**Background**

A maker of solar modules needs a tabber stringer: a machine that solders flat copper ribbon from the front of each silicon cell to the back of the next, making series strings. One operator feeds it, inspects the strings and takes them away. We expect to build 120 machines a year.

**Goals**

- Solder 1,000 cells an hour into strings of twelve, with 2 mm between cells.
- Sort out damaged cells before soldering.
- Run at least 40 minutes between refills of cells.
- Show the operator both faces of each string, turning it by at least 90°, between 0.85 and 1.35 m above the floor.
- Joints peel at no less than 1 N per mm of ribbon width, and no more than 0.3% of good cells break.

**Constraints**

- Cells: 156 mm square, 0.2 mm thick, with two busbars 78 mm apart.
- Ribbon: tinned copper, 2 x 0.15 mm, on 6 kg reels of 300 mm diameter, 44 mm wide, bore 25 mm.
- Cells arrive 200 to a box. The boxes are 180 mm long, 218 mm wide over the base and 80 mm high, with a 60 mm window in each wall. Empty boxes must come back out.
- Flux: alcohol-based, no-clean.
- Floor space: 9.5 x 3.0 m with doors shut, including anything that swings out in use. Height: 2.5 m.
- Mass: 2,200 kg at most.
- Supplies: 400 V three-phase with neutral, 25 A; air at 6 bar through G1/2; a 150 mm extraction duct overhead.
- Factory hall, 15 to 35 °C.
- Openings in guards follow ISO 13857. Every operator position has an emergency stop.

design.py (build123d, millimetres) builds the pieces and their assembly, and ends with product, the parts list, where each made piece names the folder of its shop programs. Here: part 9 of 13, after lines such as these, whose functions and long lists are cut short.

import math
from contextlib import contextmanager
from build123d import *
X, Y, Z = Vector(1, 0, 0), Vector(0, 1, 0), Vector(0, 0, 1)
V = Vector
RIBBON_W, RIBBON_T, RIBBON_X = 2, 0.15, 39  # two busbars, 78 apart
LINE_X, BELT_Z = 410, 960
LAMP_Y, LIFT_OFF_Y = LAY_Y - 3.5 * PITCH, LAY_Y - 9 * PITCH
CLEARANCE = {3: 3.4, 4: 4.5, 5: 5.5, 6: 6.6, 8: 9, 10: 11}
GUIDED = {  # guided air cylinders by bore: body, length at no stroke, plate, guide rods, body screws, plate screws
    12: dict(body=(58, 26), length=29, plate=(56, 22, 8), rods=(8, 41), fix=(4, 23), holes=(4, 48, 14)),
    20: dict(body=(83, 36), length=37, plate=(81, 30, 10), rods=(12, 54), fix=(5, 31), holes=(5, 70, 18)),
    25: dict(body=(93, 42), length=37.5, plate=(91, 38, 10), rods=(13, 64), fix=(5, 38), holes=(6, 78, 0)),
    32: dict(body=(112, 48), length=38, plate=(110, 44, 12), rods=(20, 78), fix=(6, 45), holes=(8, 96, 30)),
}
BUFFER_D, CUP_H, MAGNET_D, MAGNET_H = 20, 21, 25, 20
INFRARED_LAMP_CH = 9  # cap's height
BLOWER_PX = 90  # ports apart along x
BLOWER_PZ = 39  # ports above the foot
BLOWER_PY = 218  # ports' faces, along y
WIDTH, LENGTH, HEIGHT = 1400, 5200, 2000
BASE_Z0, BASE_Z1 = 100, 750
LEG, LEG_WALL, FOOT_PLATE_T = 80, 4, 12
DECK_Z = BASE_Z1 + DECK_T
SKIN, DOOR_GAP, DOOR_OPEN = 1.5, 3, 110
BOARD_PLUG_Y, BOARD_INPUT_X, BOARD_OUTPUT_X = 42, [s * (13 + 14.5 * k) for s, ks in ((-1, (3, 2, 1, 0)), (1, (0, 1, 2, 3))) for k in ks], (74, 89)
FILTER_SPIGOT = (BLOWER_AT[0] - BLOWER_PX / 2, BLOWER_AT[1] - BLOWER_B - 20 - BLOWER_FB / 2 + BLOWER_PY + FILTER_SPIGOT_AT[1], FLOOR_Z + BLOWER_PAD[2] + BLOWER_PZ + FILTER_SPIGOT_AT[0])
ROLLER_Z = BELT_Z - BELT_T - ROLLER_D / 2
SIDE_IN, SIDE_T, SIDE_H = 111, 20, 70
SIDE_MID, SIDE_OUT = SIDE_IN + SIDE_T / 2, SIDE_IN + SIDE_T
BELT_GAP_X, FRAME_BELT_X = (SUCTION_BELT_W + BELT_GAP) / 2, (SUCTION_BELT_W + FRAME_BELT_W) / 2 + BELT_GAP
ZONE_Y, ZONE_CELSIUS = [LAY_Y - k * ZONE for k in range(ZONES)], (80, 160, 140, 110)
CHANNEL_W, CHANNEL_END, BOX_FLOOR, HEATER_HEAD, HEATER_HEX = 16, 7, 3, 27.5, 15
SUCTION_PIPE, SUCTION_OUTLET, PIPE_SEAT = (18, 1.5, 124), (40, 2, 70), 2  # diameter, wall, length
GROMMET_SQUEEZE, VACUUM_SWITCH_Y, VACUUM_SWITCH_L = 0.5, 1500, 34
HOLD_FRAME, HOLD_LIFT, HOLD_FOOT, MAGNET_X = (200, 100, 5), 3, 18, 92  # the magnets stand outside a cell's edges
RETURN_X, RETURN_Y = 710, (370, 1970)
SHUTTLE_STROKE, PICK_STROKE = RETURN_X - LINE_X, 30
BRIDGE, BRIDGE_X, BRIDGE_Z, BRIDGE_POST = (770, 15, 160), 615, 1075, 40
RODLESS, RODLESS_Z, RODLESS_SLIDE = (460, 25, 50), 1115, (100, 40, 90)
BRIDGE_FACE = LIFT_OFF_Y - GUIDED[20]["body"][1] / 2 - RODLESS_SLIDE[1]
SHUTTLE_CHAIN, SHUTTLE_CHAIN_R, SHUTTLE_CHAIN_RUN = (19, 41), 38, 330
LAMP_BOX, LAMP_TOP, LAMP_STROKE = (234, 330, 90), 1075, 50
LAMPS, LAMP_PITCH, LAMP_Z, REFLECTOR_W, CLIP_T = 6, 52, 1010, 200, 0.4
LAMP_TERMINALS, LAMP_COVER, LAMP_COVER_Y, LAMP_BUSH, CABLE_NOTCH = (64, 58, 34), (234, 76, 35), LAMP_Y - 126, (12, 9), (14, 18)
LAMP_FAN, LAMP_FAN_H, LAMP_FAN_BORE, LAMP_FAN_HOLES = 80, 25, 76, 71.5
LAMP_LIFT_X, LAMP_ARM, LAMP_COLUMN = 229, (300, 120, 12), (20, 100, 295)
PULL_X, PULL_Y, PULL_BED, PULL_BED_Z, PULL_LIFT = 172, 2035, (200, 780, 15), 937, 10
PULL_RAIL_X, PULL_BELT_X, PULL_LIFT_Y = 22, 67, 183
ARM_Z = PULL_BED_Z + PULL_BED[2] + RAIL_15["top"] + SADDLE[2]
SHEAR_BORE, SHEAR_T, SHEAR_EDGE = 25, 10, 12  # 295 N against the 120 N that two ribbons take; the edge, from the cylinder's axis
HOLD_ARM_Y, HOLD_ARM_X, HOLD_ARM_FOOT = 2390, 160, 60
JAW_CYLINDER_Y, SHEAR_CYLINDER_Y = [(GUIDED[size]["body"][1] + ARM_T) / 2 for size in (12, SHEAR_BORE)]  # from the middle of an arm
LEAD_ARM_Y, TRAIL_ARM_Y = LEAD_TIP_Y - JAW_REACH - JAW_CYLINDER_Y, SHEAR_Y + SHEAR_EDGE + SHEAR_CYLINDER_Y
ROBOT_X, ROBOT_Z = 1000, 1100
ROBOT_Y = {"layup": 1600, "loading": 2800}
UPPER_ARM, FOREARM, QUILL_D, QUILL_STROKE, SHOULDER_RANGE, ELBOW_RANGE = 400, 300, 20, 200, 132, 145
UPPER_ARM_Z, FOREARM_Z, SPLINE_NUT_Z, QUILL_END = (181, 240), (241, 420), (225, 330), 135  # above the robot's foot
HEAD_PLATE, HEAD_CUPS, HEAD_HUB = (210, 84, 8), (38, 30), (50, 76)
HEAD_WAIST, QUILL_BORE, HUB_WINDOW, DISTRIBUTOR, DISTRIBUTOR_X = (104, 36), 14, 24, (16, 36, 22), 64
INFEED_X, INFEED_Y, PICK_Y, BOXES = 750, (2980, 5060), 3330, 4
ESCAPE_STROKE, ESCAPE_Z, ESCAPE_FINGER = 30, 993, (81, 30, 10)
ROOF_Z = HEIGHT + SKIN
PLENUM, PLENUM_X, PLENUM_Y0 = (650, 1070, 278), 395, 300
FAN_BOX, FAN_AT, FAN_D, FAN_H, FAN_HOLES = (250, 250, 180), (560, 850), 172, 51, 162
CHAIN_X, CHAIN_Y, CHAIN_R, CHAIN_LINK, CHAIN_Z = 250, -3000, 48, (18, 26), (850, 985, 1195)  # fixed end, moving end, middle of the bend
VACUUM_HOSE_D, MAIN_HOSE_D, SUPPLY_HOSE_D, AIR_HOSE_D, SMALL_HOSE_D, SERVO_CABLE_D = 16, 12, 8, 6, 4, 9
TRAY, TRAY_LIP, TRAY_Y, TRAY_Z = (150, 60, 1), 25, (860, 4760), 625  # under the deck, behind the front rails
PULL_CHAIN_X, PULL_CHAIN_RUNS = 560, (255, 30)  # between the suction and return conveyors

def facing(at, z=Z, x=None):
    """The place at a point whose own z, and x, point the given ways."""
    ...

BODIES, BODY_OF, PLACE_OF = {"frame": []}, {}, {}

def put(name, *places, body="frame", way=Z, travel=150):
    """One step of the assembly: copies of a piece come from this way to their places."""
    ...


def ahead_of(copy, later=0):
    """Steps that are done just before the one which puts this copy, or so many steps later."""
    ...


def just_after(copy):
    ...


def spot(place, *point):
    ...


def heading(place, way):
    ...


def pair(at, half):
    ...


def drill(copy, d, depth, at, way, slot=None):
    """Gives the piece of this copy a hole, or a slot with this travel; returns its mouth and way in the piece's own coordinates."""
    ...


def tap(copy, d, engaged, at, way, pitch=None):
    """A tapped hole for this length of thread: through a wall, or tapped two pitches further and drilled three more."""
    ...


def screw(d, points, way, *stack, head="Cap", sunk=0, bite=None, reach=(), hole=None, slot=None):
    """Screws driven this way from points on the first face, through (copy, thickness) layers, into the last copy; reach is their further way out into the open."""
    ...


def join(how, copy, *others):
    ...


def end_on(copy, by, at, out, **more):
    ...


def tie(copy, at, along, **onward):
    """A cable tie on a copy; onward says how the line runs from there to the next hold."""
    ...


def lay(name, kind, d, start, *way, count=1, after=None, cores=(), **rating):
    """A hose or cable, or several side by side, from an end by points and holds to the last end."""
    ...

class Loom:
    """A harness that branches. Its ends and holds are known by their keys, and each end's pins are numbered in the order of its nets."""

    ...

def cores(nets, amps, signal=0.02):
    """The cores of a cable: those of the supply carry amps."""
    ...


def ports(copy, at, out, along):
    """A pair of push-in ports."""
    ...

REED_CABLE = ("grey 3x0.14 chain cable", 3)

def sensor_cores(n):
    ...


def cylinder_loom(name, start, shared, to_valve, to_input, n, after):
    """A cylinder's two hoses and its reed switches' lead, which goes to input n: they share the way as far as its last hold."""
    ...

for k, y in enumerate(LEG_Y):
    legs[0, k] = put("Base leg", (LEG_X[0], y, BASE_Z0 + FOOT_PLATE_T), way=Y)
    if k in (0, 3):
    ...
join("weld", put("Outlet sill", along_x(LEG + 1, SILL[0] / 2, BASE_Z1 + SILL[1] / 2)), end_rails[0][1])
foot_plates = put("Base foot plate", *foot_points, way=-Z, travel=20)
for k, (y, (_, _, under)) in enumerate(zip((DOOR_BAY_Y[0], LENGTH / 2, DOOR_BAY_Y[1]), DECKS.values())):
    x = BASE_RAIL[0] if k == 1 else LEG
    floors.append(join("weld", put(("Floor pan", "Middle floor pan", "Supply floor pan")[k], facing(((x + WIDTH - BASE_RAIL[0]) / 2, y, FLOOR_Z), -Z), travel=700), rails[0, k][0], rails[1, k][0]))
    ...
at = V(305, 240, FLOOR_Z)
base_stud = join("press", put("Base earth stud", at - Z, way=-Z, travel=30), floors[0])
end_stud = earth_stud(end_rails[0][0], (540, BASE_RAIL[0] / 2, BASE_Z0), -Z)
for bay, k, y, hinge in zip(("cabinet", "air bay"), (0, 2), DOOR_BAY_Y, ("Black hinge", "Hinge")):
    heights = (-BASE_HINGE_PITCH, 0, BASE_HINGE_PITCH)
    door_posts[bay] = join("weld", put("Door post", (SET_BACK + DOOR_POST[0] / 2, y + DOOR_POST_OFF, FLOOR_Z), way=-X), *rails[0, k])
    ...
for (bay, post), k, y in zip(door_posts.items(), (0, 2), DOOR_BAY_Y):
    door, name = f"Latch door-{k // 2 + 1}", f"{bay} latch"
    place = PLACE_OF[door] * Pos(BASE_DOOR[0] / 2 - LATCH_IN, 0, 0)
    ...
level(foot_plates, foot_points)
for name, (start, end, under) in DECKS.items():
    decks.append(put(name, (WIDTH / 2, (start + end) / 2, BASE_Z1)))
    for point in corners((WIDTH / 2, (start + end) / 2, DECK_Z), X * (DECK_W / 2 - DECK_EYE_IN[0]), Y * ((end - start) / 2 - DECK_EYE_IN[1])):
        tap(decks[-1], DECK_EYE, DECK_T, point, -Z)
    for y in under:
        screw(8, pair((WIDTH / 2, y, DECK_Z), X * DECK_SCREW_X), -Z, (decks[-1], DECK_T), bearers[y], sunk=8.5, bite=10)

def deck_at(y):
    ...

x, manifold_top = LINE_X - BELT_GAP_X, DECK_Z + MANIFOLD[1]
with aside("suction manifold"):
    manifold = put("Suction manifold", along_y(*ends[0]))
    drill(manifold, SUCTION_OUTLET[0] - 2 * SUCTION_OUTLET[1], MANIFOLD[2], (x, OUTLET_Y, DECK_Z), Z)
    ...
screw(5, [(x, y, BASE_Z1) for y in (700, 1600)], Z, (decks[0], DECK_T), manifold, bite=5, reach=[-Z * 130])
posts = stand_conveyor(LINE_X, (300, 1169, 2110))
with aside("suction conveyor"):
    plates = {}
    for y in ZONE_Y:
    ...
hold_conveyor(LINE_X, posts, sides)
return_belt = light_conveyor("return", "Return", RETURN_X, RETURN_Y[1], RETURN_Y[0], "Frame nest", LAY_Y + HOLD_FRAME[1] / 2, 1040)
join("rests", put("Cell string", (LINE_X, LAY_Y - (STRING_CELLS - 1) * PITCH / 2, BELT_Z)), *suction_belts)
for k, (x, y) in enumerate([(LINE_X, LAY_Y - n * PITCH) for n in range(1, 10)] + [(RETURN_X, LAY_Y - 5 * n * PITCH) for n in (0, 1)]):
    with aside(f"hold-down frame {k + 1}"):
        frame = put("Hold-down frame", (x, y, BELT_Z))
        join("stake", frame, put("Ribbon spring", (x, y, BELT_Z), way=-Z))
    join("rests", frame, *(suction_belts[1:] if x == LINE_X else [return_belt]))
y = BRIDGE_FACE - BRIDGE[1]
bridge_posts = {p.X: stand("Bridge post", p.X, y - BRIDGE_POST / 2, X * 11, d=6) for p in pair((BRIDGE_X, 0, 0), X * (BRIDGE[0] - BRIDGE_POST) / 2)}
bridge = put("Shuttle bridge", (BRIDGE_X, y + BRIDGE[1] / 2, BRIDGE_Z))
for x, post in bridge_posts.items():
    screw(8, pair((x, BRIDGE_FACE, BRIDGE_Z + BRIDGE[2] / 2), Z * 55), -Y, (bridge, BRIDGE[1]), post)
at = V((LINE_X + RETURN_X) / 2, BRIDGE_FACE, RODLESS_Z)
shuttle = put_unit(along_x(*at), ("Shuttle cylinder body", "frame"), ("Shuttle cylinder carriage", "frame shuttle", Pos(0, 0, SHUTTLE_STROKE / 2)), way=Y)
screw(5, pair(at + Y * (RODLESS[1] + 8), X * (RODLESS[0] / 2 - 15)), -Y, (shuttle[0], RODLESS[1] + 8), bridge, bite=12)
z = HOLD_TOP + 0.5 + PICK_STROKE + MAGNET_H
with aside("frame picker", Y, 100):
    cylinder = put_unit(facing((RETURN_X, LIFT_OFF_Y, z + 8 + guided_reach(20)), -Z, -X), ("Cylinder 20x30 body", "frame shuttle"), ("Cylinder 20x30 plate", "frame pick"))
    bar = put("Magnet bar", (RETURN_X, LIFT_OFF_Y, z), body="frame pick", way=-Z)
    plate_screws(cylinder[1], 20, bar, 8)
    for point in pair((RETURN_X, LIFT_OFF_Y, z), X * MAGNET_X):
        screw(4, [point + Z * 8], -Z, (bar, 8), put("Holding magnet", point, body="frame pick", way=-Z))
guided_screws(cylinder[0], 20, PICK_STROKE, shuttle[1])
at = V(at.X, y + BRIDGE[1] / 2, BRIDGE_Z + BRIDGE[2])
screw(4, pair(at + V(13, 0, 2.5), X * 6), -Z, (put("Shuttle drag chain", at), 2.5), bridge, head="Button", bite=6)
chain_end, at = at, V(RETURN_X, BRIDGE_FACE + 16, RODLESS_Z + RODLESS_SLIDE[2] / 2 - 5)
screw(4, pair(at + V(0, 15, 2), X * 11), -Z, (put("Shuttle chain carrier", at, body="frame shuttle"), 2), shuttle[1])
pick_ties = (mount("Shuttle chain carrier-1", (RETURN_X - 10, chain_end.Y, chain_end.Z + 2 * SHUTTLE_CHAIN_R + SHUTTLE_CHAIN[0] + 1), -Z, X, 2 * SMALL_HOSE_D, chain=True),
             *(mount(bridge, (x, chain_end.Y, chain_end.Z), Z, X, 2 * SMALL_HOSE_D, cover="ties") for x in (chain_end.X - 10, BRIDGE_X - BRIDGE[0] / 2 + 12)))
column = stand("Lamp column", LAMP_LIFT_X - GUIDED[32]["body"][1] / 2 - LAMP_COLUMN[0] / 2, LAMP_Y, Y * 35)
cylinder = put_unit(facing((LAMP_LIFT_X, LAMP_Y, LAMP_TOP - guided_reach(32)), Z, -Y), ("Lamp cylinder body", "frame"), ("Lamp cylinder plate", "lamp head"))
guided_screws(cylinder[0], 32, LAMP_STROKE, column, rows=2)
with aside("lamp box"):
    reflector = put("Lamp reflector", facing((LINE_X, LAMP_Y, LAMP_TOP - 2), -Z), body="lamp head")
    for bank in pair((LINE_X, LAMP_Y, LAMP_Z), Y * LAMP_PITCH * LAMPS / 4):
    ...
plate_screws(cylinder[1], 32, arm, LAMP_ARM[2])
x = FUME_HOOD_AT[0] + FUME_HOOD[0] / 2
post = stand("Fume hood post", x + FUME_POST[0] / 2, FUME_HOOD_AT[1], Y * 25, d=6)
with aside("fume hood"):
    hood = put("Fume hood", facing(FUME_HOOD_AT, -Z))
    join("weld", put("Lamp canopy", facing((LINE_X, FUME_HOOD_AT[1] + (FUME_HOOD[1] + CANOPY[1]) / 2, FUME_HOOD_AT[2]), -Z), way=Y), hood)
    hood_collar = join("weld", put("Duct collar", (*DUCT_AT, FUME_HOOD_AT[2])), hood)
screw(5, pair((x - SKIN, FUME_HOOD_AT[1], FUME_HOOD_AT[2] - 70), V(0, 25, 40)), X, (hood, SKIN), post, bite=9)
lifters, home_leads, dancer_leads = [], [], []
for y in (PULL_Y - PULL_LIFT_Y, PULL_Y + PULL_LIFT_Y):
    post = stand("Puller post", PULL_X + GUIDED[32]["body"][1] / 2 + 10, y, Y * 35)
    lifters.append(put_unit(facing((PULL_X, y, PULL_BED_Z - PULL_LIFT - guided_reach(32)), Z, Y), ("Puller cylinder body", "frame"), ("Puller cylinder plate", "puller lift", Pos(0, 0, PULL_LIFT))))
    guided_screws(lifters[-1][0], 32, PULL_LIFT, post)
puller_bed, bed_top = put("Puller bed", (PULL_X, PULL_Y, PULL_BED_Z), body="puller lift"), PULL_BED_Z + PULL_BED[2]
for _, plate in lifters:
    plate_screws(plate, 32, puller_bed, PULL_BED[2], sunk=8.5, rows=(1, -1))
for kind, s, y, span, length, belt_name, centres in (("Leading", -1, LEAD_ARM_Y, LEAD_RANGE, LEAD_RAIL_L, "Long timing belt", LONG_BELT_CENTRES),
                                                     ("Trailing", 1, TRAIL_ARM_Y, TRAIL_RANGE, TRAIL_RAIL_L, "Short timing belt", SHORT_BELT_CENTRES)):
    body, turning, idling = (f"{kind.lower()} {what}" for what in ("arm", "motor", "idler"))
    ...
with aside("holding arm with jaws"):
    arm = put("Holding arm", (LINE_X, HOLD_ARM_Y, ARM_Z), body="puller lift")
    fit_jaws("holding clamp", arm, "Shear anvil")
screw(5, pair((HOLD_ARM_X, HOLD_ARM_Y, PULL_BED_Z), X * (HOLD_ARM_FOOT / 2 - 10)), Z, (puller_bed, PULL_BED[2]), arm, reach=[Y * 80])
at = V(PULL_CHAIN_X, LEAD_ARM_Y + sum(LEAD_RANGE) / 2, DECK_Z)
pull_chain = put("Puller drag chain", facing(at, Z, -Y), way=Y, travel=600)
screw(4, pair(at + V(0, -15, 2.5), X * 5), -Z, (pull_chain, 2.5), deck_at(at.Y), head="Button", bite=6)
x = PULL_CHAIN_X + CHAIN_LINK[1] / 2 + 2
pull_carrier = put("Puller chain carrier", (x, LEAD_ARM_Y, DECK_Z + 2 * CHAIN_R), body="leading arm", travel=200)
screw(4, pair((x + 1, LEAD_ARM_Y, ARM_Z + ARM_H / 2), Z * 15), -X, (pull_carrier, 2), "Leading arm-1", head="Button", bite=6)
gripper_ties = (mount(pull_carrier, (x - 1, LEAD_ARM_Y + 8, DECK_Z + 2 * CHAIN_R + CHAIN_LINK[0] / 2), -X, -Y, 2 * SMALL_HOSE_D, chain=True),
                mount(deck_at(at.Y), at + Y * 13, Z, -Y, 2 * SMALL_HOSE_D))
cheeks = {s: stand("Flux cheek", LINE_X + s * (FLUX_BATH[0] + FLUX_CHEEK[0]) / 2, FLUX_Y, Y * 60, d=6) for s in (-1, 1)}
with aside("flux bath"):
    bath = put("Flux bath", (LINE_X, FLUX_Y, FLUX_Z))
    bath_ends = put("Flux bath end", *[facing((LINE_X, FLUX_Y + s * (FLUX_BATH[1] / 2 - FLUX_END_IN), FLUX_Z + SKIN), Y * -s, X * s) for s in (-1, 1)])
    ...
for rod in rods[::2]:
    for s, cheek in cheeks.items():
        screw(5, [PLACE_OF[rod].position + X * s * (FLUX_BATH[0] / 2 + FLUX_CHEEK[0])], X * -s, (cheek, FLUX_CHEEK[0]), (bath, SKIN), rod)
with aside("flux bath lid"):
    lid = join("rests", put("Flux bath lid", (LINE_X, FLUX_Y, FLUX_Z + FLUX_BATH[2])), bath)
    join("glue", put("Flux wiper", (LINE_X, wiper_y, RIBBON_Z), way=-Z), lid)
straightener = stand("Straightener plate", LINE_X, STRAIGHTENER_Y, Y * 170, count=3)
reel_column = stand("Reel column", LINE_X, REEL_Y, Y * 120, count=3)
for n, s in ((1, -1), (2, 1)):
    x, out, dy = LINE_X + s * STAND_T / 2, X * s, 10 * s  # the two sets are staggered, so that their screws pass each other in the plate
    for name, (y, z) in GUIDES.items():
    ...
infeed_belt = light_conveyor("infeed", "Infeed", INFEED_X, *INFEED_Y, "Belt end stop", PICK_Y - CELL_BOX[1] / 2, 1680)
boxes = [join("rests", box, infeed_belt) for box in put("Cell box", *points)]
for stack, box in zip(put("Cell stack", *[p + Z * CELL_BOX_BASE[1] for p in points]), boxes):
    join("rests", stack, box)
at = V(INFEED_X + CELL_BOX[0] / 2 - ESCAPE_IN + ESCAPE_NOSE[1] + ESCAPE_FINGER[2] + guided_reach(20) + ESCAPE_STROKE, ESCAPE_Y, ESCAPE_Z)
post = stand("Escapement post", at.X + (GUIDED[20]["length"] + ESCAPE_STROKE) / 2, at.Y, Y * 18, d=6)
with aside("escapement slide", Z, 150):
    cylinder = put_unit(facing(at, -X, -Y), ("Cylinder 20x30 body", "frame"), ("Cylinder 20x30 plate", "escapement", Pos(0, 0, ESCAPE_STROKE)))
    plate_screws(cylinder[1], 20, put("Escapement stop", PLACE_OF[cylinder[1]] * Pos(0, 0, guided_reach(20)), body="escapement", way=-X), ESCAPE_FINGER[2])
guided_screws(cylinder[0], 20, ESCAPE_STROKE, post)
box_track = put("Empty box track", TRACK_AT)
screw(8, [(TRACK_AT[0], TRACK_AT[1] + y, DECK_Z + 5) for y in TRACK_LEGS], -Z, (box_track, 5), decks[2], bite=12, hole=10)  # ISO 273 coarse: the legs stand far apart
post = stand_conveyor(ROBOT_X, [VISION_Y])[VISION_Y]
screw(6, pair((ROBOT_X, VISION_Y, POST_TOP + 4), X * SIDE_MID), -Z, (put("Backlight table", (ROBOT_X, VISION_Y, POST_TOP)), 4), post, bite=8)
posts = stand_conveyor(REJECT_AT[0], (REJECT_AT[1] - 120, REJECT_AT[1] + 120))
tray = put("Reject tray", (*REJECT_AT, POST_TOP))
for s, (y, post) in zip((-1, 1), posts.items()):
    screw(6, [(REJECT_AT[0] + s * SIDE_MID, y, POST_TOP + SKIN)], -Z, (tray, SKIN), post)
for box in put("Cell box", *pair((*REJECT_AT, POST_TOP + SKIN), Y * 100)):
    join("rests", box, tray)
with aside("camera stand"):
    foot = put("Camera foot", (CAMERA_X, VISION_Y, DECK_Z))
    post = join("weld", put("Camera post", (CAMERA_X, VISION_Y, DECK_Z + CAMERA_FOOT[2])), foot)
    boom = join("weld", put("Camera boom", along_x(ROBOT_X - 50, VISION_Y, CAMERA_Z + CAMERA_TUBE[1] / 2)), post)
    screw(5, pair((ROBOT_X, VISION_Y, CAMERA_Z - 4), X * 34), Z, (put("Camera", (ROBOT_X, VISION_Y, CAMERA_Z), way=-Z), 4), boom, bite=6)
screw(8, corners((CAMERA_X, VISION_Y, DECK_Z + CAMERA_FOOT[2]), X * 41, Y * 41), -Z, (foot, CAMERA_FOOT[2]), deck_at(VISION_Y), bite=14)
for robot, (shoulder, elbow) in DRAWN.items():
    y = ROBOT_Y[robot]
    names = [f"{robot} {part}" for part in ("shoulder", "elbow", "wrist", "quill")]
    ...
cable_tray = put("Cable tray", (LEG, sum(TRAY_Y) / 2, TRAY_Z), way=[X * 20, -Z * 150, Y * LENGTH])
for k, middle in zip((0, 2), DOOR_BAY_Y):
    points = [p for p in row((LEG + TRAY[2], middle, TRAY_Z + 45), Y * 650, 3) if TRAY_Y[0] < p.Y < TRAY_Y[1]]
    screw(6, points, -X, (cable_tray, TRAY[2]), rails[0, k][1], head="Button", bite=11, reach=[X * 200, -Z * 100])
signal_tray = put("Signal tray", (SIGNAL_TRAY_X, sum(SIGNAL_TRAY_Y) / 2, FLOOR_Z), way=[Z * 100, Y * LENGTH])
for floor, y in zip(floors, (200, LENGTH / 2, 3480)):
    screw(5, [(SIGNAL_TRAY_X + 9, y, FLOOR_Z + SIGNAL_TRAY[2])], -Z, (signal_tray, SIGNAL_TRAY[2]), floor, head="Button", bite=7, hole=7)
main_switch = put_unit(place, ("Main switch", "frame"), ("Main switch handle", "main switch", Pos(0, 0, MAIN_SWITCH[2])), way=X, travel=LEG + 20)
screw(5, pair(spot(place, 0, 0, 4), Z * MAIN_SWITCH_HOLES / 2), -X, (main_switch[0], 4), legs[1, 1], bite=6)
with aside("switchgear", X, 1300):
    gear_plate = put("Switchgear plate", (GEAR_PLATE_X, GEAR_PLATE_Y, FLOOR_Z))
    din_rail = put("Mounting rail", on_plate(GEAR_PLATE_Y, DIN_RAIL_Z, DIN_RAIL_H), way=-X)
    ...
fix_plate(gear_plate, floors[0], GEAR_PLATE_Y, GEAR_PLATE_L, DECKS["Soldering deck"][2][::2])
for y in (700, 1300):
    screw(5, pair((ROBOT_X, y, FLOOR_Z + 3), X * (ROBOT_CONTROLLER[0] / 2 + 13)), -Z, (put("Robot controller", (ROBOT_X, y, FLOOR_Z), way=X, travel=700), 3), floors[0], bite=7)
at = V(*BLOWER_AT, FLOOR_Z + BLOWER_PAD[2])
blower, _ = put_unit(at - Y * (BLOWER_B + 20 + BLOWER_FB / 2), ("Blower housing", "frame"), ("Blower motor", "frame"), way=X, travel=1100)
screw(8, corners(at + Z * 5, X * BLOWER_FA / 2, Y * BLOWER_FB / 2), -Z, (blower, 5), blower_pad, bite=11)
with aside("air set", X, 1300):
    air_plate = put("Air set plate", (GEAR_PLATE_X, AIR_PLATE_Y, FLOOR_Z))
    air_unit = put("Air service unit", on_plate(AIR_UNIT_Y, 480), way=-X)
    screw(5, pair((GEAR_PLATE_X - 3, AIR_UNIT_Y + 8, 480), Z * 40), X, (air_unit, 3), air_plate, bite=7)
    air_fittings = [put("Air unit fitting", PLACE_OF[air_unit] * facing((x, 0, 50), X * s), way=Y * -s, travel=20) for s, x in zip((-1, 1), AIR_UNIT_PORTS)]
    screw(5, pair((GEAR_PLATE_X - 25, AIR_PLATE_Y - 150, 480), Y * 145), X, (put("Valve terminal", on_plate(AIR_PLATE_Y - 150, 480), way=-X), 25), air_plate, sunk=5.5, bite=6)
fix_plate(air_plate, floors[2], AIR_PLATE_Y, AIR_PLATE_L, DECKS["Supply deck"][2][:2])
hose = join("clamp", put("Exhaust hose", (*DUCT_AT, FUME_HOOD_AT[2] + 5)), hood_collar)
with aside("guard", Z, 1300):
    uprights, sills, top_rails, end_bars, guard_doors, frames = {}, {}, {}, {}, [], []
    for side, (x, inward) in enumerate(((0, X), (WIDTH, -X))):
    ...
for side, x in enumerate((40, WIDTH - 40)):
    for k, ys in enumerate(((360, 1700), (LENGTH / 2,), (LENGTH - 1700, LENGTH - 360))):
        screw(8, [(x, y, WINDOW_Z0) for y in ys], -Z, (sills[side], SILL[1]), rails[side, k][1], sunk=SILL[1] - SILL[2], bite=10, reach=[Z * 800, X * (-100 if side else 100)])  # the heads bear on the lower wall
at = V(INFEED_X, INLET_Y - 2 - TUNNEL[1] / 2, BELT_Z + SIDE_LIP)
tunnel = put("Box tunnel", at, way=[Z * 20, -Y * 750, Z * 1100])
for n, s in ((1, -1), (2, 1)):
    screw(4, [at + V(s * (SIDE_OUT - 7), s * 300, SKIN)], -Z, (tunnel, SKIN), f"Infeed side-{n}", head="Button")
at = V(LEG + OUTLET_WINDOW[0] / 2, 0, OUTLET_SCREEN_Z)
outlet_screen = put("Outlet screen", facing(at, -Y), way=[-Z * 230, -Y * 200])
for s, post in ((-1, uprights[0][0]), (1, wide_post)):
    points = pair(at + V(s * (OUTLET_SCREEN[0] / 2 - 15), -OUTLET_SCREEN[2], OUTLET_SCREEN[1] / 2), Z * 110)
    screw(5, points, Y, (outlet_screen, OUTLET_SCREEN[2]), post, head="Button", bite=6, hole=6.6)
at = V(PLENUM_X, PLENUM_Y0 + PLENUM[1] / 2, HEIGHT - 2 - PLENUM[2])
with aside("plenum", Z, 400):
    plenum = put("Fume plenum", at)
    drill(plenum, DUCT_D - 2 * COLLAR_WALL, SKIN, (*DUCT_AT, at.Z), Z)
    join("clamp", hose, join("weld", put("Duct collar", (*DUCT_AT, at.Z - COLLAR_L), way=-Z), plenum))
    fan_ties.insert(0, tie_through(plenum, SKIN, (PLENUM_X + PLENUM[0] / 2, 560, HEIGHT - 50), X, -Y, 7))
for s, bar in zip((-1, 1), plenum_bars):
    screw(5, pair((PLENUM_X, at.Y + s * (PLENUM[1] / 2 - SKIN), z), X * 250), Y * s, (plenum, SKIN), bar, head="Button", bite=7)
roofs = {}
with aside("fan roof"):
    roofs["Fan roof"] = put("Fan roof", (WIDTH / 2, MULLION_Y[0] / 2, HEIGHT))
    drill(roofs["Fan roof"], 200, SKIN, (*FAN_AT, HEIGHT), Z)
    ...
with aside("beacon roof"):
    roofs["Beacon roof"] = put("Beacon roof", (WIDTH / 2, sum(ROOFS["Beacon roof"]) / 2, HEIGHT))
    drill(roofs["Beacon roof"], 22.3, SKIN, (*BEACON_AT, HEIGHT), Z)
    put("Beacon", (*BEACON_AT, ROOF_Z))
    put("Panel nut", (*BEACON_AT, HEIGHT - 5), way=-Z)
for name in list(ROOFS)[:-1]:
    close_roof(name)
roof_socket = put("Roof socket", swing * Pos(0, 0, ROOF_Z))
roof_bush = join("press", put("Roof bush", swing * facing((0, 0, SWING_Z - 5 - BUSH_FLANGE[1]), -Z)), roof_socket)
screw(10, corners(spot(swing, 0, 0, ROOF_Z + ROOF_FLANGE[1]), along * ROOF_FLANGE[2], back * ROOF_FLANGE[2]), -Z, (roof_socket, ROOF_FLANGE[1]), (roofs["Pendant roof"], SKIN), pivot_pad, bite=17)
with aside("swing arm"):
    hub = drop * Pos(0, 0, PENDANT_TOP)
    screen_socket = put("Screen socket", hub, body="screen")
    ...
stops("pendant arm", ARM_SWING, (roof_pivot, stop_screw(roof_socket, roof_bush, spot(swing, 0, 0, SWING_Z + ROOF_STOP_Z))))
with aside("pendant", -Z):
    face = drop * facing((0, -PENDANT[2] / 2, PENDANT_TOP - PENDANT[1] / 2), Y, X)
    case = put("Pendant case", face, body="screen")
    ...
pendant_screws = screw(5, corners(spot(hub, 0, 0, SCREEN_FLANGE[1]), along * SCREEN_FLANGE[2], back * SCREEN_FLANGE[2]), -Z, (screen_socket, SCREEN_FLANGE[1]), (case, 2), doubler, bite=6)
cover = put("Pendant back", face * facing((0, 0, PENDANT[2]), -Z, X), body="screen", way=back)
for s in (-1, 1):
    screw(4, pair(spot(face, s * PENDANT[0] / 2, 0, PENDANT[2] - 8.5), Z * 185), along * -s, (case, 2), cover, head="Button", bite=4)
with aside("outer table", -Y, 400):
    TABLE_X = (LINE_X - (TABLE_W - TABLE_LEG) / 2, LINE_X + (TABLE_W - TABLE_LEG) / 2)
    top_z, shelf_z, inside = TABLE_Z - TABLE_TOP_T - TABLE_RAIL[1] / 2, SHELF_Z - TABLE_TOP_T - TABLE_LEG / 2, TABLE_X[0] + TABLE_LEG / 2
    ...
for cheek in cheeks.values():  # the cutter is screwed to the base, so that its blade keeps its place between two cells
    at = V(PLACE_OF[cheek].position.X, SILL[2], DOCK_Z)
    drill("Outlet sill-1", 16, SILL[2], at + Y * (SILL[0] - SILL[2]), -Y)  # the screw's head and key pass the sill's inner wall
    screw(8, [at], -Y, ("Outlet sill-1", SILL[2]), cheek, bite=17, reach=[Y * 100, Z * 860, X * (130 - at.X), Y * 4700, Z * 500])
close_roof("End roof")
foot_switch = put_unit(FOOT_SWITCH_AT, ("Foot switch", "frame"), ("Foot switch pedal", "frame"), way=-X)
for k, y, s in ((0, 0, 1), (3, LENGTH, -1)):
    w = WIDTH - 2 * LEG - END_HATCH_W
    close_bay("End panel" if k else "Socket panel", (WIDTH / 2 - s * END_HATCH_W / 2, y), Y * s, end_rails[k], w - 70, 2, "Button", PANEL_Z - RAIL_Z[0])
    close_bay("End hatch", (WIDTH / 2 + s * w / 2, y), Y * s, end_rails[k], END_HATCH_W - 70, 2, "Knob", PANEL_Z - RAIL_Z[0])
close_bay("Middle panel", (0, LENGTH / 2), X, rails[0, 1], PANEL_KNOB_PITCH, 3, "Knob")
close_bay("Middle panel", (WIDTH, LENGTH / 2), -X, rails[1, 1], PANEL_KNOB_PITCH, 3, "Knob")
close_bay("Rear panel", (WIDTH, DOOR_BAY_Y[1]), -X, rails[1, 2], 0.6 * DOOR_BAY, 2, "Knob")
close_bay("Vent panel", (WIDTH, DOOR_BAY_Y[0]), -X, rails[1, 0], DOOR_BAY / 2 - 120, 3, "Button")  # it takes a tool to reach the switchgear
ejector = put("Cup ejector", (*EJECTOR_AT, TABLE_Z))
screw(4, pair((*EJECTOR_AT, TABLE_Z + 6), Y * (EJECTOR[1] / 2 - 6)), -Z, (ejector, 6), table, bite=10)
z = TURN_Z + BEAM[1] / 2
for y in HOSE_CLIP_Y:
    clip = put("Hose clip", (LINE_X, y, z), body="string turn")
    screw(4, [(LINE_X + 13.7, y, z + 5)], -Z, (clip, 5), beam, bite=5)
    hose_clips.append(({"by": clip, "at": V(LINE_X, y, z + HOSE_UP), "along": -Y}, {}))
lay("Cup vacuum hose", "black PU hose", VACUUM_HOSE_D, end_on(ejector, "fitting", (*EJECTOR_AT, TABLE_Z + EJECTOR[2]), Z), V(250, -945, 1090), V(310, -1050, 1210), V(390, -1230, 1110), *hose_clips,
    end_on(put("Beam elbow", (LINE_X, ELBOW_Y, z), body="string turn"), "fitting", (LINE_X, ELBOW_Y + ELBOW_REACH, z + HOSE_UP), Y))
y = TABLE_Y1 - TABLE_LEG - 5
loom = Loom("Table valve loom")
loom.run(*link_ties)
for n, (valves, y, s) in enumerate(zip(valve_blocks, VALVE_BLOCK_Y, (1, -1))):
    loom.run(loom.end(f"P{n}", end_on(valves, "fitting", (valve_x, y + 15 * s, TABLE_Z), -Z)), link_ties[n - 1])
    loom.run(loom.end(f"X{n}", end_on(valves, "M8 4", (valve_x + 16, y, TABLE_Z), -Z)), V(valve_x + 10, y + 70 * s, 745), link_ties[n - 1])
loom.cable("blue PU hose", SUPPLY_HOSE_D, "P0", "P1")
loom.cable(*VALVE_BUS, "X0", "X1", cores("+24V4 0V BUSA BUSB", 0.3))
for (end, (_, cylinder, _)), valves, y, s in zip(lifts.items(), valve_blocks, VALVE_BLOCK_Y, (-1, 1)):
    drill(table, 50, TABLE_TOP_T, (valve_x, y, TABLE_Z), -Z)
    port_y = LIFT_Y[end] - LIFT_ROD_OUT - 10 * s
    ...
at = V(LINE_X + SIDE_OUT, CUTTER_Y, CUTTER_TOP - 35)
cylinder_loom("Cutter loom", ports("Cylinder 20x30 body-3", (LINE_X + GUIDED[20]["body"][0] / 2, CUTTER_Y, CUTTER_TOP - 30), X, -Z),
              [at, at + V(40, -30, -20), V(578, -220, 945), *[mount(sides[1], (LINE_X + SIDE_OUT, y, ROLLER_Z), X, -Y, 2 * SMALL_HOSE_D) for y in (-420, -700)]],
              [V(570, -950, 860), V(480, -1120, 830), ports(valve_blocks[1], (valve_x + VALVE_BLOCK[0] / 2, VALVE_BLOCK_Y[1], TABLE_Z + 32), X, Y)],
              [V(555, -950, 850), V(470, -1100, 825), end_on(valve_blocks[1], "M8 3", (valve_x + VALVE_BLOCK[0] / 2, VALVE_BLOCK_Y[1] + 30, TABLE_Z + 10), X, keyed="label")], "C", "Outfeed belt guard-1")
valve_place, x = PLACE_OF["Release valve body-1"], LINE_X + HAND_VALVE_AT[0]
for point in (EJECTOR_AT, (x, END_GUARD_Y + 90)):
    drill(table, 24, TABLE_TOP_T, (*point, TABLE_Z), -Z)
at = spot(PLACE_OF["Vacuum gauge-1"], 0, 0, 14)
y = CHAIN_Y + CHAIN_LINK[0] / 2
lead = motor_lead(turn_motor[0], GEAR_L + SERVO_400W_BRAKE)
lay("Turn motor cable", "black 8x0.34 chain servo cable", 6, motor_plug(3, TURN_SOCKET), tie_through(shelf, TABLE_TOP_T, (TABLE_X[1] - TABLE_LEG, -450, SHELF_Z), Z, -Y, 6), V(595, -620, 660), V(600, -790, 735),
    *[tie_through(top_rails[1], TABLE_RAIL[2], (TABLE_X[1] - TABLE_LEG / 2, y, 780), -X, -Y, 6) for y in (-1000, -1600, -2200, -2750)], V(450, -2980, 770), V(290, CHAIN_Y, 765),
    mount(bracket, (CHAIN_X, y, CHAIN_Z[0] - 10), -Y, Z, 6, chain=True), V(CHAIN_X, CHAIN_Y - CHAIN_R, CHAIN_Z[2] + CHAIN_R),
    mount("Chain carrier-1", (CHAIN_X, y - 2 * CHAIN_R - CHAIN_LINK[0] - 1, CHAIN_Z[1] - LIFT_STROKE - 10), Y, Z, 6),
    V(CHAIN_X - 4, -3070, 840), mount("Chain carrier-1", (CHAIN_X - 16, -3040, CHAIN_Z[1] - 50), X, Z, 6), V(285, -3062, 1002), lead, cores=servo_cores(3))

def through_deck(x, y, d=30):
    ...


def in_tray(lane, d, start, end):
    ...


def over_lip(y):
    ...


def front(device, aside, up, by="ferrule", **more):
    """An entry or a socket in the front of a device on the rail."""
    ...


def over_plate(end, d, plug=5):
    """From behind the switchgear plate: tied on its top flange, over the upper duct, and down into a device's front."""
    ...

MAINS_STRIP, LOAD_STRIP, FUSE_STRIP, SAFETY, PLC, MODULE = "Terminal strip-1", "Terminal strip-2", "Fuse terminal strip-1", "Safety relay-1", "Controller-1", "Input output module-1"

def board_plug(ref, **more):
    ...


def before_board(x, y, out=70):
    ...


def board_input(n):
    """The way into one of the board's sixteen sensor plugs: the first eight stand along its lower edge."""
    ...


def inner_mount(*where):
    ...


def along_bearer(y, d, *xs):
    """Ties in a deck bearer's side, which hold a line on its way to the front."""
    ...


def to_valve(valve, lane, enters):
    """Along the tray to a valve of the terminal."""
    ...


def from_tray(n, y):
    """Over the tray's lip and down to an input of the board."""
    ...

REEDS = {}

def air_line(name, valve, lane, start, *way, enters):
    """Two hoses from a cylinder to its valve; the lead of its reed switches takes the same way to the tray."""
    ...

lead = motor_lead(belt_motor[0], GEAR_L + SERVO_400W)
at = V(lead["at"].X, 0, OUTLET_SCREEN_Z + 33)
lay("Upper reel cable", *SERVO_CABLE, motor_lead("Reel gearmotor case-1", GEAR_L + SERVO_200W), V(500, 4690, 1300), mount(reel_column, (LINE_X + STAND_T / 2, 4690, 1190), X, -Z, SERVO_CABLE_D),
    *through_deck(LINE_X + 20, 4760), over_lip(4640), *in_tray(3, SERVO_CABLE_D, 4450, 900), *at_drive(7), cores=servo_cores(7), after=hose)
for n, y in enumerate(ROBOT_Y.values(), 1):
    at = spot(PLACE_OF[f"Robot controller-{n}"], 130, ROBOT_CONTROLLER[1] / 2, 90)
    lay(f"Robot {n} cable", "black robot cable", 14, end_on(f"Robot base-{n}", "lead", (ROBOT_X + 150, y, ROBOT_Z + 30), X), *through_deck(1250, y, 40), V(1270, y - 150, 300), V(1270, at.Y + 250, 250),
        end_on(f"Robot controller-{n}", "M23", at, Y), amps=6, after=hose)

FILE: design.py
for n, (kind, x, y) in enumerate((("Return", RETURN_X, RETURN_Y[1]), ("Infeed", INFEED_X, INFEED_Y[0])), 1):
    at = V(x + SIDE_IN, y, ROLLER_Z - 14)
    drill(f"{kind} side-2", 9, SIDE_T, at, X)
    end = front(FUSE_STRIP, 40 + 16 * n, 12, pitch=3.5)
    if n == 1:
        way = *through_deck(at.X + 70, y - 70), V(880, 1760, 670), V(820, 1715, 690), *along_bearer(1760, 5, 720), *over_plate(end, 5)
    else:
        way = *through_deck(at.X + 70, y), *along_bearer(3080, 5, 720, 430), over_lip(y + 20), *in_tray(4, 5, y - 250, 1900), over_lip(1760), V(255, 1600, 615), V(245, end["at"].Y, 590), end
    lay(f"{kind} roller cable", "grey 3x0.5 flex cable", 5, end_on(f"Motor roller spindle-{n}", "lead", at, X), *way, cores=cores(f"+24V{6 + n} 0V RUN{n}", 2), after=hose)
drill(plenum, 20, SKIN, (PLENUM_X + PLENUM[0] / 2, FAN_AT[1], HEIGHT - 50), -X)
lay("Fan cable", "grey 3x1.5 flex cable", 7, end_on(fan[0], "lead", (FAN_AT[0] + 57, FAN_AT[1] + 57, ROOF_Z + FAN_BOX[2] - SKIN - FAN_H), -Z), V(PLENUM_X + PLENUM[0] / 2, FAN_AT[1], HEIGHT - 50),
    *fan_ties[:2], V(1300, 120, 1880), *fan_ties[2:], *through_deck(1290, 125), V(1280, 140, 650), V(1200, 400, 630), *along_bearer(1000, 7, 900), V(600, 1000, 660),
    *over_plate(front(LOAD_STRIP, -68, 8), 7), cores=cores("4L2 N PE", 0.2), after=roofs["Pendant roof"])

air_line("Lamp lift", 0, 5, ports("Lamp cylinder body-1", (LAMP_LIFT_X, LAMP_Y + GUIDED[32]["body"][0] / 2, 1020), Y, Z), *through_deck(200, 1460), enters=1600)
for n, y in enumerate((PULL_Y - PULL_LIFT_Y, PULL_Y + PULL_LIFT_Y), 1):
    air_line(f"Puller lift {n}", n, 5 + n, ports(f"Puller cylinder body-{n}", (PULL_X - GUIDED[32]["body"][1] / 2, y, 890), -X, Z), *through_deck(105, y + 20), enters=y + 150)
x, y = BRIDGE_X - BRIDGE[0] / 2 - 5, BRIDGE_FACE - BRIDGE[1] - BRIDGE_POST / 2
cylinder_loom("Shuttle loom", ports(shuttle[0], (LINE_X + (SHUTTLE_STROKE - RODLESS[0]) / 2, BRIDGE_FACE + 18, RODLESS_Z), -X, Z),
              [V(210, 410, 1090), tie("Bridge post-1", (x, y + 8, 950), -Z), *through_deck(190, y + 8), V(175, 600, 650), *in_tray(8, 8, 900, 1350)], to_valve(3, 8, 1450), from_tray(9, 1480), 9, hose)
at, picker = spot(PLACE_OF["Shuttle drag chain-1"], 0, 0, SHUTTLE_CHAIN[0] / 2), "Cylinder 20x30 body-1"
over_picker = V(655, 440, 1318), V(665, 398, 1322)
loom, last = cylinder_loom("Frame pick loom", ports(picker, spot(PLACE_OF[picker], 0, 0, -GUIDED[20]["length"] - PICK_STROKE), Z, -X),
                           [V(690, 458, 1270), *over_picker, pick_ties[0], at + V(SHUTTLE_CHAIN_RUN + SHUTTLE_CHAIN_R, 0, SHUTTLE_CHAIN_R), *pick_ties[1:], V(195, at.Y - 10, at.Z - 30),
                            V(x - 1, y - 8, 1120), tie("Bridge post-1", (x - 1, y - 8, 1010), -Z, cover="ties"), *through_deck(190, y - 40), V(185, 600, 650), *in_tray(9, 9, 900, 1300)], to_valve(4, 9, 1400), from_tray(10, 1440), 10, hose)
MAGNET_CABLE = ("grey 2x0.14 chain cable", 3)


def magnet_cores(n):
    return [("+24V", "brown", 0.17), (f"OUT{n}", "blue", 0.17)]


fork = loom.run("h1", *over_picker[::-1], V(690, 485, 1230), inner_mount(picker, (RETURN_X, LIFT_OFF_Y + GUIDED[20]["body"][1] / 2, 1098), Y, -Z, 5))
for n, s in ((1, -1), (2, 1)):
    at = spot(PLACE_OF[f"Holding magnet-{n}"], s * MAGNET_D / 2, 0, -5)
    loom.run(fork, V(RETURN_X + s * 15, at.Y + 35, at.Z + 20), tie("Magnet bar-1", at + V(-s * 36, 16.7, 9), X * s), at + V(s * 22, 22, 7), at + V(s * 32, 8, 2),
             loom.end(f"Y{n}", end_on(f"Holding magnet-{n}", "screw", at, X * s, row=Y, pitch=3.5)))
    loom.run(last, over_lip(1390), V(255, 1440, 520), before_board(BOARD_OUTPUT_X[n - 1], BOARD_PLUG_Y), loom.end(f"J{n}", board_plug(f"J{18 + n}")))
    loom.cable(*MAGNET_CABLE, f"Y{n}", f"J{n}", magnet_cores(2 + n))
air_line("Escapement", 5, 10, ports("Cylinder 20x30 body-2", spot(PLACE_OF["Cylinder 20x30 body-2"], 0, 0, -GUIDED[20]["length"] - ESCAPE_STROKE), X, Y), V(1015, 3480, 920), V(1010, 3260, 830), *through_deck(1010, 3170), over_lip(3200), enters=3330)
x, z = LINE_X + GUIDED[12]["body"][0] / 2, ARM_Z + 32

for n, name, body, size, y in ((2, "Clamp", "Jaw cylinder body-2", 12, TRAIL_ARM_Y + JAW_CYLINDER_Y), (3, "Shear", "Shear cylinder body-1", SHEAR_BORE, TRAIL_ARM_Y - SHEAR_CYLINDER_Y)):
    air_line(name, 4 + n, 9 + n, ports(body, (LINE_X + GUIDED[size]["body"][0] / 2, y, z), X, Z), V(600, y - 20, 1030), V(660, y - 60, 900), *through_deck(660, y - 70), over_lip(y) + Z * 12,
             V(LEG + 125, y + 60, TRAY_Z + 40), enters=y + 100 * n)
air_line("Holding clamp", 9, 1, ports("Jaw cylinder body-3", (2 * LINE_X - x, HOLD_ARM_Y + JAW_CYLINDER_Y, z), -X, Z), V(300, 2450, 1010), V(140, 2600, 880), *through_deck(110, 2620), enters=2780)
at = spot(PLACE_OF[pull_chain], 0, 0, CHAIN_LINK[0] / 2)
cylinder_loom("Gripper loom", ports("Jaw cylinder body-1", (x, LEAD_ARM_Y + JAW_CYLINDER_Y, z), X, Z),
              [V(545, LEAD_ARM_Y + 18, 1005), V(PULL_CHAIN_X, LEAD_ARM_Y + 55, 915), gripper_ties[0], at + V(0, -PULL_CHAIN_RUNS[0] - CHAIN_R, CHAIN_R), gripper_ties[1]],
              [V(PULL_CHAIN_X, 2070, 780), through_deck(PULL_CHAIN_X + 10, 2110, 40)[1], over_lip(2180), *to_valve(8, 13, 2300)],
              [V(PULL_CHAIN_X, 2070, 780), through_deck(PULL_CHAIN_X + 10, 2110, 40)[1], V(480, 2080, 520), V(400, 2000, 430), V(280, 1800, 400), *board_input(2)], 2, hose)
lead, *way = REEDS["Lamp lift"]
lay("Lamp lift reed cable", *REED_CABLE, lead, *way, *from_tray(11, 1500), cores=sensor_cores(11), after=hose)
lead, *way = REEDS["Holding clamp"]
lay("Holding reed cable", *REED_CABLE, lead, *way, V(190, 2450, 660), *in_tray(12, REED_CABLE[1], 2120, 1950), over_lip(1680), V(255, 1560, 600), front(PLC, 45, -15, pitch=3.5), cores=cores("+24V1 0V HELD", 0.03), after=hose)
lay("Vacuum switch cable", *REED_CABLE, vacuum_lead, *through_deck(250, VACUUM_SWITCH_Y, 20), *from_tray(16, 1470), cores=sensor_cores(16), after=hose)

# The other switches join one trunk in the tray, which fans out before the board
loom, trunk = Loom("Sensor loom", after=hose), {}
branches = [(3700, lead, lead["at"] + lead["out"] * 30 + V(0, 70, -80), V(LINE_X + 25 * lead["out"].X, 3960, 1000), *through_deck(LINE_X + 30 * lead["out"].X, 3960, 20), over_lip(3850)) for lead in dancer_leads]
branches += [(2920, *REEDS["Escapement"][:-1], over_lip(3160) + Z * 8, V(LEG + 132, 3090, TRAY_Z + 18)),
             *[(2120, *REEDS[name][:-2], V(330, 2290, 680), over_lip(2220)) for name in ("Clamp", "Shear")], (2120, *REEDS["Puller lift 2"]),
             (2120, home_leads[1], *through_deck(*tuple(home_leads[1]["at"])[:2], 20)), (1600, *REEDS["Puller lift 1"]),
             (1600, home_leads[0], *through_deck(home_leads[0]["at"].X, 1825, 20), V(150, 1815, 672), V(175, 1750, 655))]
for y in dict.fromkeys(y for y, *_ in branches):
    trunk[y] = loom.hold(in_tray(12 if y > branches[-1][0] else 6, 1.2 * REED_CABLE[1] * math.sqrt(sum(other >= y for other, *_ in branches)), y, 0)[0])
fork = loom.run(loom.run(*trunk.values(), **{"in": cable_tray}), over_lip(1490), loom.fork((250, 1500, 480), -Z), cover="ties")
for n, (y, lead, *way) in zip((3, 4, 5, 6, 7, 12, 13, 14, 15), branches):
    loom.run(loom.end(f"B{n}", lead), *way, trunk[y])
    loom.run(fork, board_input(n)[0], loom.end(f"J{n}", board_input(n)[1]))
    loom.cable(*REED_CABLE, f"B{n}", f"J{n}", sensor_cores(n))

# Each robot carries two air lines and a cable of its own from base to forearm; from there they loop down the quill to the head
for n, (robot, y) in enumerate(ROBOT_Y.items(), 1):
    *way, valves = to_valve(8.5 + 2 * n, (10, 4)[n - 1], y + 330)  # an ejector for the cups, and the valve beside it for the chuck
    lay(f"Robot {n} hoses", "blue PU hose", SMALL_HOSE_D, ports(f"Robot base-{n}", (ROBOT_X + 150, y + 35, ROBOT_Z + 90), X, Y), *through_deck(1220, y + 60),
        inner_mount(deck_at(y), (700, y + 90, BASE_Z1), -Z, -X, 7), V(330, y + 110, 675), over_lip(y + 200), *way, {**valves, "row": Y, "pitch": 19}, count=2, after=hose)
    loom, forearm, head, distributor = Loom(f"{robot.title()} head loom", after=hose), f"Robot forearm-{n}", f"Head plate-{n}", f"Vacuum distributor-{n}"
    at, top, outward = spot(PLACE_OF[head], 0, 0, HEAD_PLATE[2]), spot(PLACE_OF[forearm], FOREARM - 150, 0, FOREARM_Z[1]), heading(PLACE_OF[forearm], X)
    fork = loom.run(loom.end("a", end_on(forearm, "lead", top, Z)), top + V(0, 0, 220), top + outward * 75 + Z * 320, at + Z * 560, loom.fork(at + Z * 50, -Z))
    loom.run(fork, loom.end("P", end_on(head, "fitting", at, Z)))
    loom.run(fork, at + V(18, 0, 20), loom.end("V", end_on(distributor, "fitting", at + V(DISTRIBUTOR_X - DISTRIBUTOR[0] / 2, 0, 15), -X)))
    for key in "PV":
        loom.cable("blue PU hose", SMALL_HOSE_D, "a", key)
    for k, s in ((1, -1), (2, 1)) * (robot == "layup"):
        magnet = end_on(f"Holding magnet-{2 + k}", "screw", at + V(s * MAGNET_X, MAGNET_D / 2, -HEAD_PLATE[2] - 5), Y, row=X, pitch=3.5)
        loom.run(fork, at + V(s * 25, 7, 24), at + V(s * 60, 30, 22), at + V(s * MAGNET_X, 40, 4), loom.end(f"Y{k}", magnet))
        loom.cable("grey 2x0.14 robot cable", MAGNET_CABLE[1], "a", f"Y{k}", magnet_cores(k))
    for k, (u, v) in enumerate(((1, -1), (-1, -1), (-1, 1), (1, 1))):
        cup = at + V(u * HEAD_CUPS[0], v * HEAD_CUPS[1], 0)
        lay(f"{robot.title()} cup hose {k + 1}", "blue PU hose", SMALL_HOSE_D, end_on(distributor, "fitting", at + V(DISTRIBUTOR_X, 9 * (k - 1.5), DISTRIBUTOR[2]), Z),
            *[at + V(15, v * 36, 72)] * (u < 0), end_on(head, "fitting", cup, Z), after=hose)
loom, y = Loom("Layup magnet loom", after=hose), ROBOT_Y["layup"]
fork = loom.run(loom.end("a", end_on("Robot base-1", "M12 4", (ROBOT_X + 150, y + 35, ROBOT_Z + 130), X)), *[p + X * 6 for p in through_deck(1220, y + 60)], V(900, 1740, 620), V(400, 1860, 450),
                V(290, 1780, 420), loom.fork((270, 1560, 240), -Y))
for n in (1, 2):
    loom.run(fork, before_board(BOARD_OUTPUT_X[n - 1], -BOARD_PLUG_Y), loom.end(f"J{n}", board_plug(f"J{16 + n}")))
    loom.cable(*MAGNET_CABLE, "a", f"J{n}", magnet_cores(n))

# Suction from the manifold through the filter to the blower
with ahead_of(hose):
    suction_filter = put("Suction filter", facing(spot(PLACE_OF[blower], -BLOWER_PX / 2, BLOWER_PY, BLOWER_PZ), Y, Z), way=[Y * 60, X * 1100])
    at = spot(PLACE_OF[suction_outlet], 0, 0, SUCTION_OUTLET[2])
    join("clamp", put("Suction hose", facing((at.X, at.Y, 0), Z, V(*FILTER_SPIGOT[:2]) - V(at.X, at.Y)), way="threaded"), suction_outlet, suction_filter)

# Heat: each zone's two cartridges lie behind its cut-out, and the thermocouple of one goes to the temperature module
THERMO_CABLE, HEATER_CABLE = ("green 2x0.22 flex thermocouple cable", 3), ("brown 3x0.75 silicone cable", 6.2)
loom, y = Loom("Heater loom", after=hose), 1290
to_strip, to_module = over_plate(front(LOAD_STRIP, 58, 8), 10), over_plate(front("Temperature module-1", -12, 12, pitch=3.5), 7)
fork, x, below = loom.fork((600, y, 640), -X), LINE_X + RIBBON_X, through_deck(680, y, 60)[1]
loom.run(fork, *to_strip[:-1], loom.end("X2", to_strip[-1]), cover="ties")
loom.run(fork, *to_module[:-1], loom.end("A4", to_module[-1]), cover="ties")
arms = {1: loom.fork((560, y + 150, DECK_Z + 11), Y), -1: inner_mount("Conveyor post-2", spot(PLACE_OF["Conveyor post-2"], SIDE_OUT, 0, 14), X, -Y, 12)}
arms = {s: loom.run(fork, below + Y * 10 * s, V(645, y + 30 * s, DECK_Z + 22), hold, cover="ties") for s, hold in arms.items()}
for k, zone in enumerate(ZONE_Y):
    s, net = (1 if zone > y else -1), f"LH{k + 3}"
    at = V(x + 30, zone + 170 * (k == 1), DECK_Z + 75)
    stripped = loom.run(arms[s], V(x + 60, at.Y - s * 35, DECK_Z + 10), loom.end(f"Z{k}", {"by": "strip", "at": at, "along": Z}))
    cut_out = f"Thermal cut-out-{k + 1}"
    loom.run(stripped, V(LINE_X + BELT_GAP_X, zone + 40, 885), loom.end(f"F{k}", end_on(cut_out, "lead", spot(PLACE_OF[cut_out], 0, 0, 12), -Z, row=Y, pitch=6)), cover="white sleeve")
    loom.cable(*HEATER_CABLE, "X2", stripped, cores(f"{net} N PE", 3.5))
    loom.wire(net, "0.75 mm2 silicone", 3.5, stripped, f"F{k}")
    for n in (2 * k + 1, 2 * k + 2):
        heater = f"Cartridge heater-{n}"
        at = PLACE_OF[heater].position + V(HEATER_HEAD, 0, -HEATER_HEX / 2)
        loom.run(stripped, at + V(-10, 0, -58), loom.end(f"E{n}", end_on(heater, "lead", at, -Z, row=Y, pitch=2.5)), cover="white sleeve")
        loom.wire("8" + net, "0.75 mm2 silicone", 1.75, f"F{k}", f"E{n}")
        loom.wire("N PE", "0.75 mm2 silicone", 1.75, stripped, f"E{n}")
        if n == (1, 4, 5, 8)[k]:
            loom.run(arms[s], V(500, at.Y, 830), at + V(0, 29, -28), loom.end(f"B{k}", end_on(heater, "lead", at + V(0, HEATER_HEX / math.sqrt(3), HEATER_HEX / 2), Y)))
            loom.cable(*THERMO_CABLE, "A4", f"B{k}", cores(f"TC{k + 1}+ TC{k + 1}-", 0, 0))

# The lamps' leads run between reflector and housing, and out of the top to a covered block; from there one cable loops to the column
y, under_canopy = LAMP_Y - 150, [Z * 38, -X * 400]
with ahead_of(hose):
    at = V(LINE_X - RIBBON_X, LAMP_Y - 46, LAMP_TOP + LAMP_ARM[2])
    tap("Lamp arm-1", 12, 11, at, -Z, pitch=1)
    drill(housing, 13, 2, at - Z * LAMP_ARM[2], -Z)
    drill(reflector, 13, SKIN, at - Z * (LAMP_ARM[2] + 2), -Z)
    pyrometer = end_on(put("Pyrometer", at, body="lamp head", way=under_canopy), "lead", at + Z * 17, Z)
    at = V(LINE_X, LAMP_COVER_Y, LAMP_TOP)
    lamp_terminals, points = put("Lamp terminal block", at, body="lamp head", way=under_canopy), pair(at, V(14, 22, 0))
    screw(3, [point + Z * LAMP_TERMINALS[2] for point in points], -Z, (lamp_terminals, LAMP_TERMINALS[2]), housing, sunk=28, bite=4, reach=under_canopy[1:])
    for point in points:
        drill(reflector, CLEARANCE[4], SKIN, point - Z * 2, -Z)
    for point in pair((LINE_X, y, LAMP_TOP), X * (REFLECTOR_W + LAMP_BUSH[0]) / 2):
        drill(housing, LAMP_BUSH[0], 2, point, -Z)
        join("snap", put("Lamp lead grommet", point, body="lamp head", way=under_canopy), housing)
for s, side in ((-1, "line"), (1, "neutral")):
    loom, x, z = Loom(f"Lamp {side} leads", after=hose), LINE_X + s * (REFLECTOR_W / 2 + 7), LAMP_Z + 45
    last = loom.end("X", end_on(lamp_terminals, "ferrule", (LINE_X + s * LAMP_TERMINALS[0] / 2, y, LAMP_TOP + 20), X * s, row=Z, pitch=3))
    way = [V(x - s, y, LAMP_TOP + 20), V(x - s, y, z)]
    for n in range(1, LAMPS + 1):
        caps = f"Infrared lamp caps-{n}"
        at = V(x, PLACE_OF[caps].position.Y, z)
        key = loom.end(f"E{n}", end_on(caps, "lead", (x, at.Y, LAMP_Z + INFRARED_LAMP_CH / 2), Z))
        if n < LAMPS:
            last, way = loom.run(last, *way, loom.fork(at, Y), dressed=True, cover="white sleeve"), []
        loom.run(last, at - Z * 15 * (n < LAMPS), key, dressed=True)
        loom.wire(f"{n}N" if s > 0 else f"{n}LH{1 + (n > LAMPS / 2)}", "0.75 mm2 silicone", 2.2, "X", key)
loom = Loom("Lamp loom", after=hose)
loom.end("X", end_on(lamp_terminals, "ferrule", (LINE_X - LAMP_TERMINALS[0] / 2, LAMP_COVER_Y, LAMP_TOP + 10), -X, row=Y, pitch=3.5))
to_strip, to_module = over_plate(front(LOAD_STRIP, 27, 8), 8), over_plate(front("Temperature module-1", 20, 12, pitch=3.5), THERMO_CABLE[1])
to_fuse = over_plate(front(FUSE_STRIP, -58, 12, pitch=3.5), 4)
column_tie = loom.run("X", inner_mount(housing, (LINE_X - 100, LAMP_COVER_Y, LAMP_TOP), Z, -X, 8), V(200, LAMP_COVER_Y, 1100), V(150, y + 60, 1000),
                      inner_mount("Lamp column-1", spot(PLACE_OF["Lamp column-1"], -LAMP_COLUMN[0] / 2, -35, 80), -X, -Z, 11))
arm_tie = loom.run(loom.end("B", pyrometer), V(340, LAMP_Y - 20, LAMP_TOP + 55), inner_mount("Lamp arm-1", (LAMP_LIFT_X - 14, LAMP_Y, LAMP_TOP + LAMP_ARM[2]), Z, -X, 7))
loom.run(loom.end("M", end_on(lamp_fan[0], "lead", spot(PLACE_OF[lamp_fan[0]], -LAMP_FAN / 2, -20, 8), -X)), arm_tie, V(150, LAMP_Y, 1090), V(125, LAMP_Y - 10, 1000), column_tie)
fork = loom.run(column_tie, *through_deck(165, LAMP_Y - 35), V(300, LAMP_Y - 35, 700), loom.fork((450, LAMP_Y - 35, 700), X))
loom.run(fork, V(505, LAMP_Y - 35, 670), *to_fuse[:-1], loom.end("F", to_fuse[-1]))
loom.run(fork, V(520, 1200, 670), *to_strip[:-1], loom.end("X2", to_strip[-1]))
loom.run(fork, V(520, 1500, 670), *to_module[:-1], loom.end("A4", to_module[-1]))
loom.cable("brown 4x1.5 silicone flex cable", 8, "X2", "X", cores("LH1 LH2 N PE", 6.5))
loom.cable(*THERMO_CABLE, "A4", "B", cores("TC5+ TC5-", 0, 0))
loom.cable("brown 2x0.5 silicone flex cable", 4, "F", "M", cores("+24V9 0V", 0.2))
with just_after(hose):
    at = V(LINE_X, LAMP_COVER_Y, LAMP_TOP + LAMP_TERMINALS[2] + SKIN)
    screw(4, pair(at, X * 14), -Z, (put("Lamp terminal cover", facing(at, -Z), body="lamp head", way=under_canopy), SKIN), lamp_terminals, head="Button", bite=7, reach=under_canopy[1:])
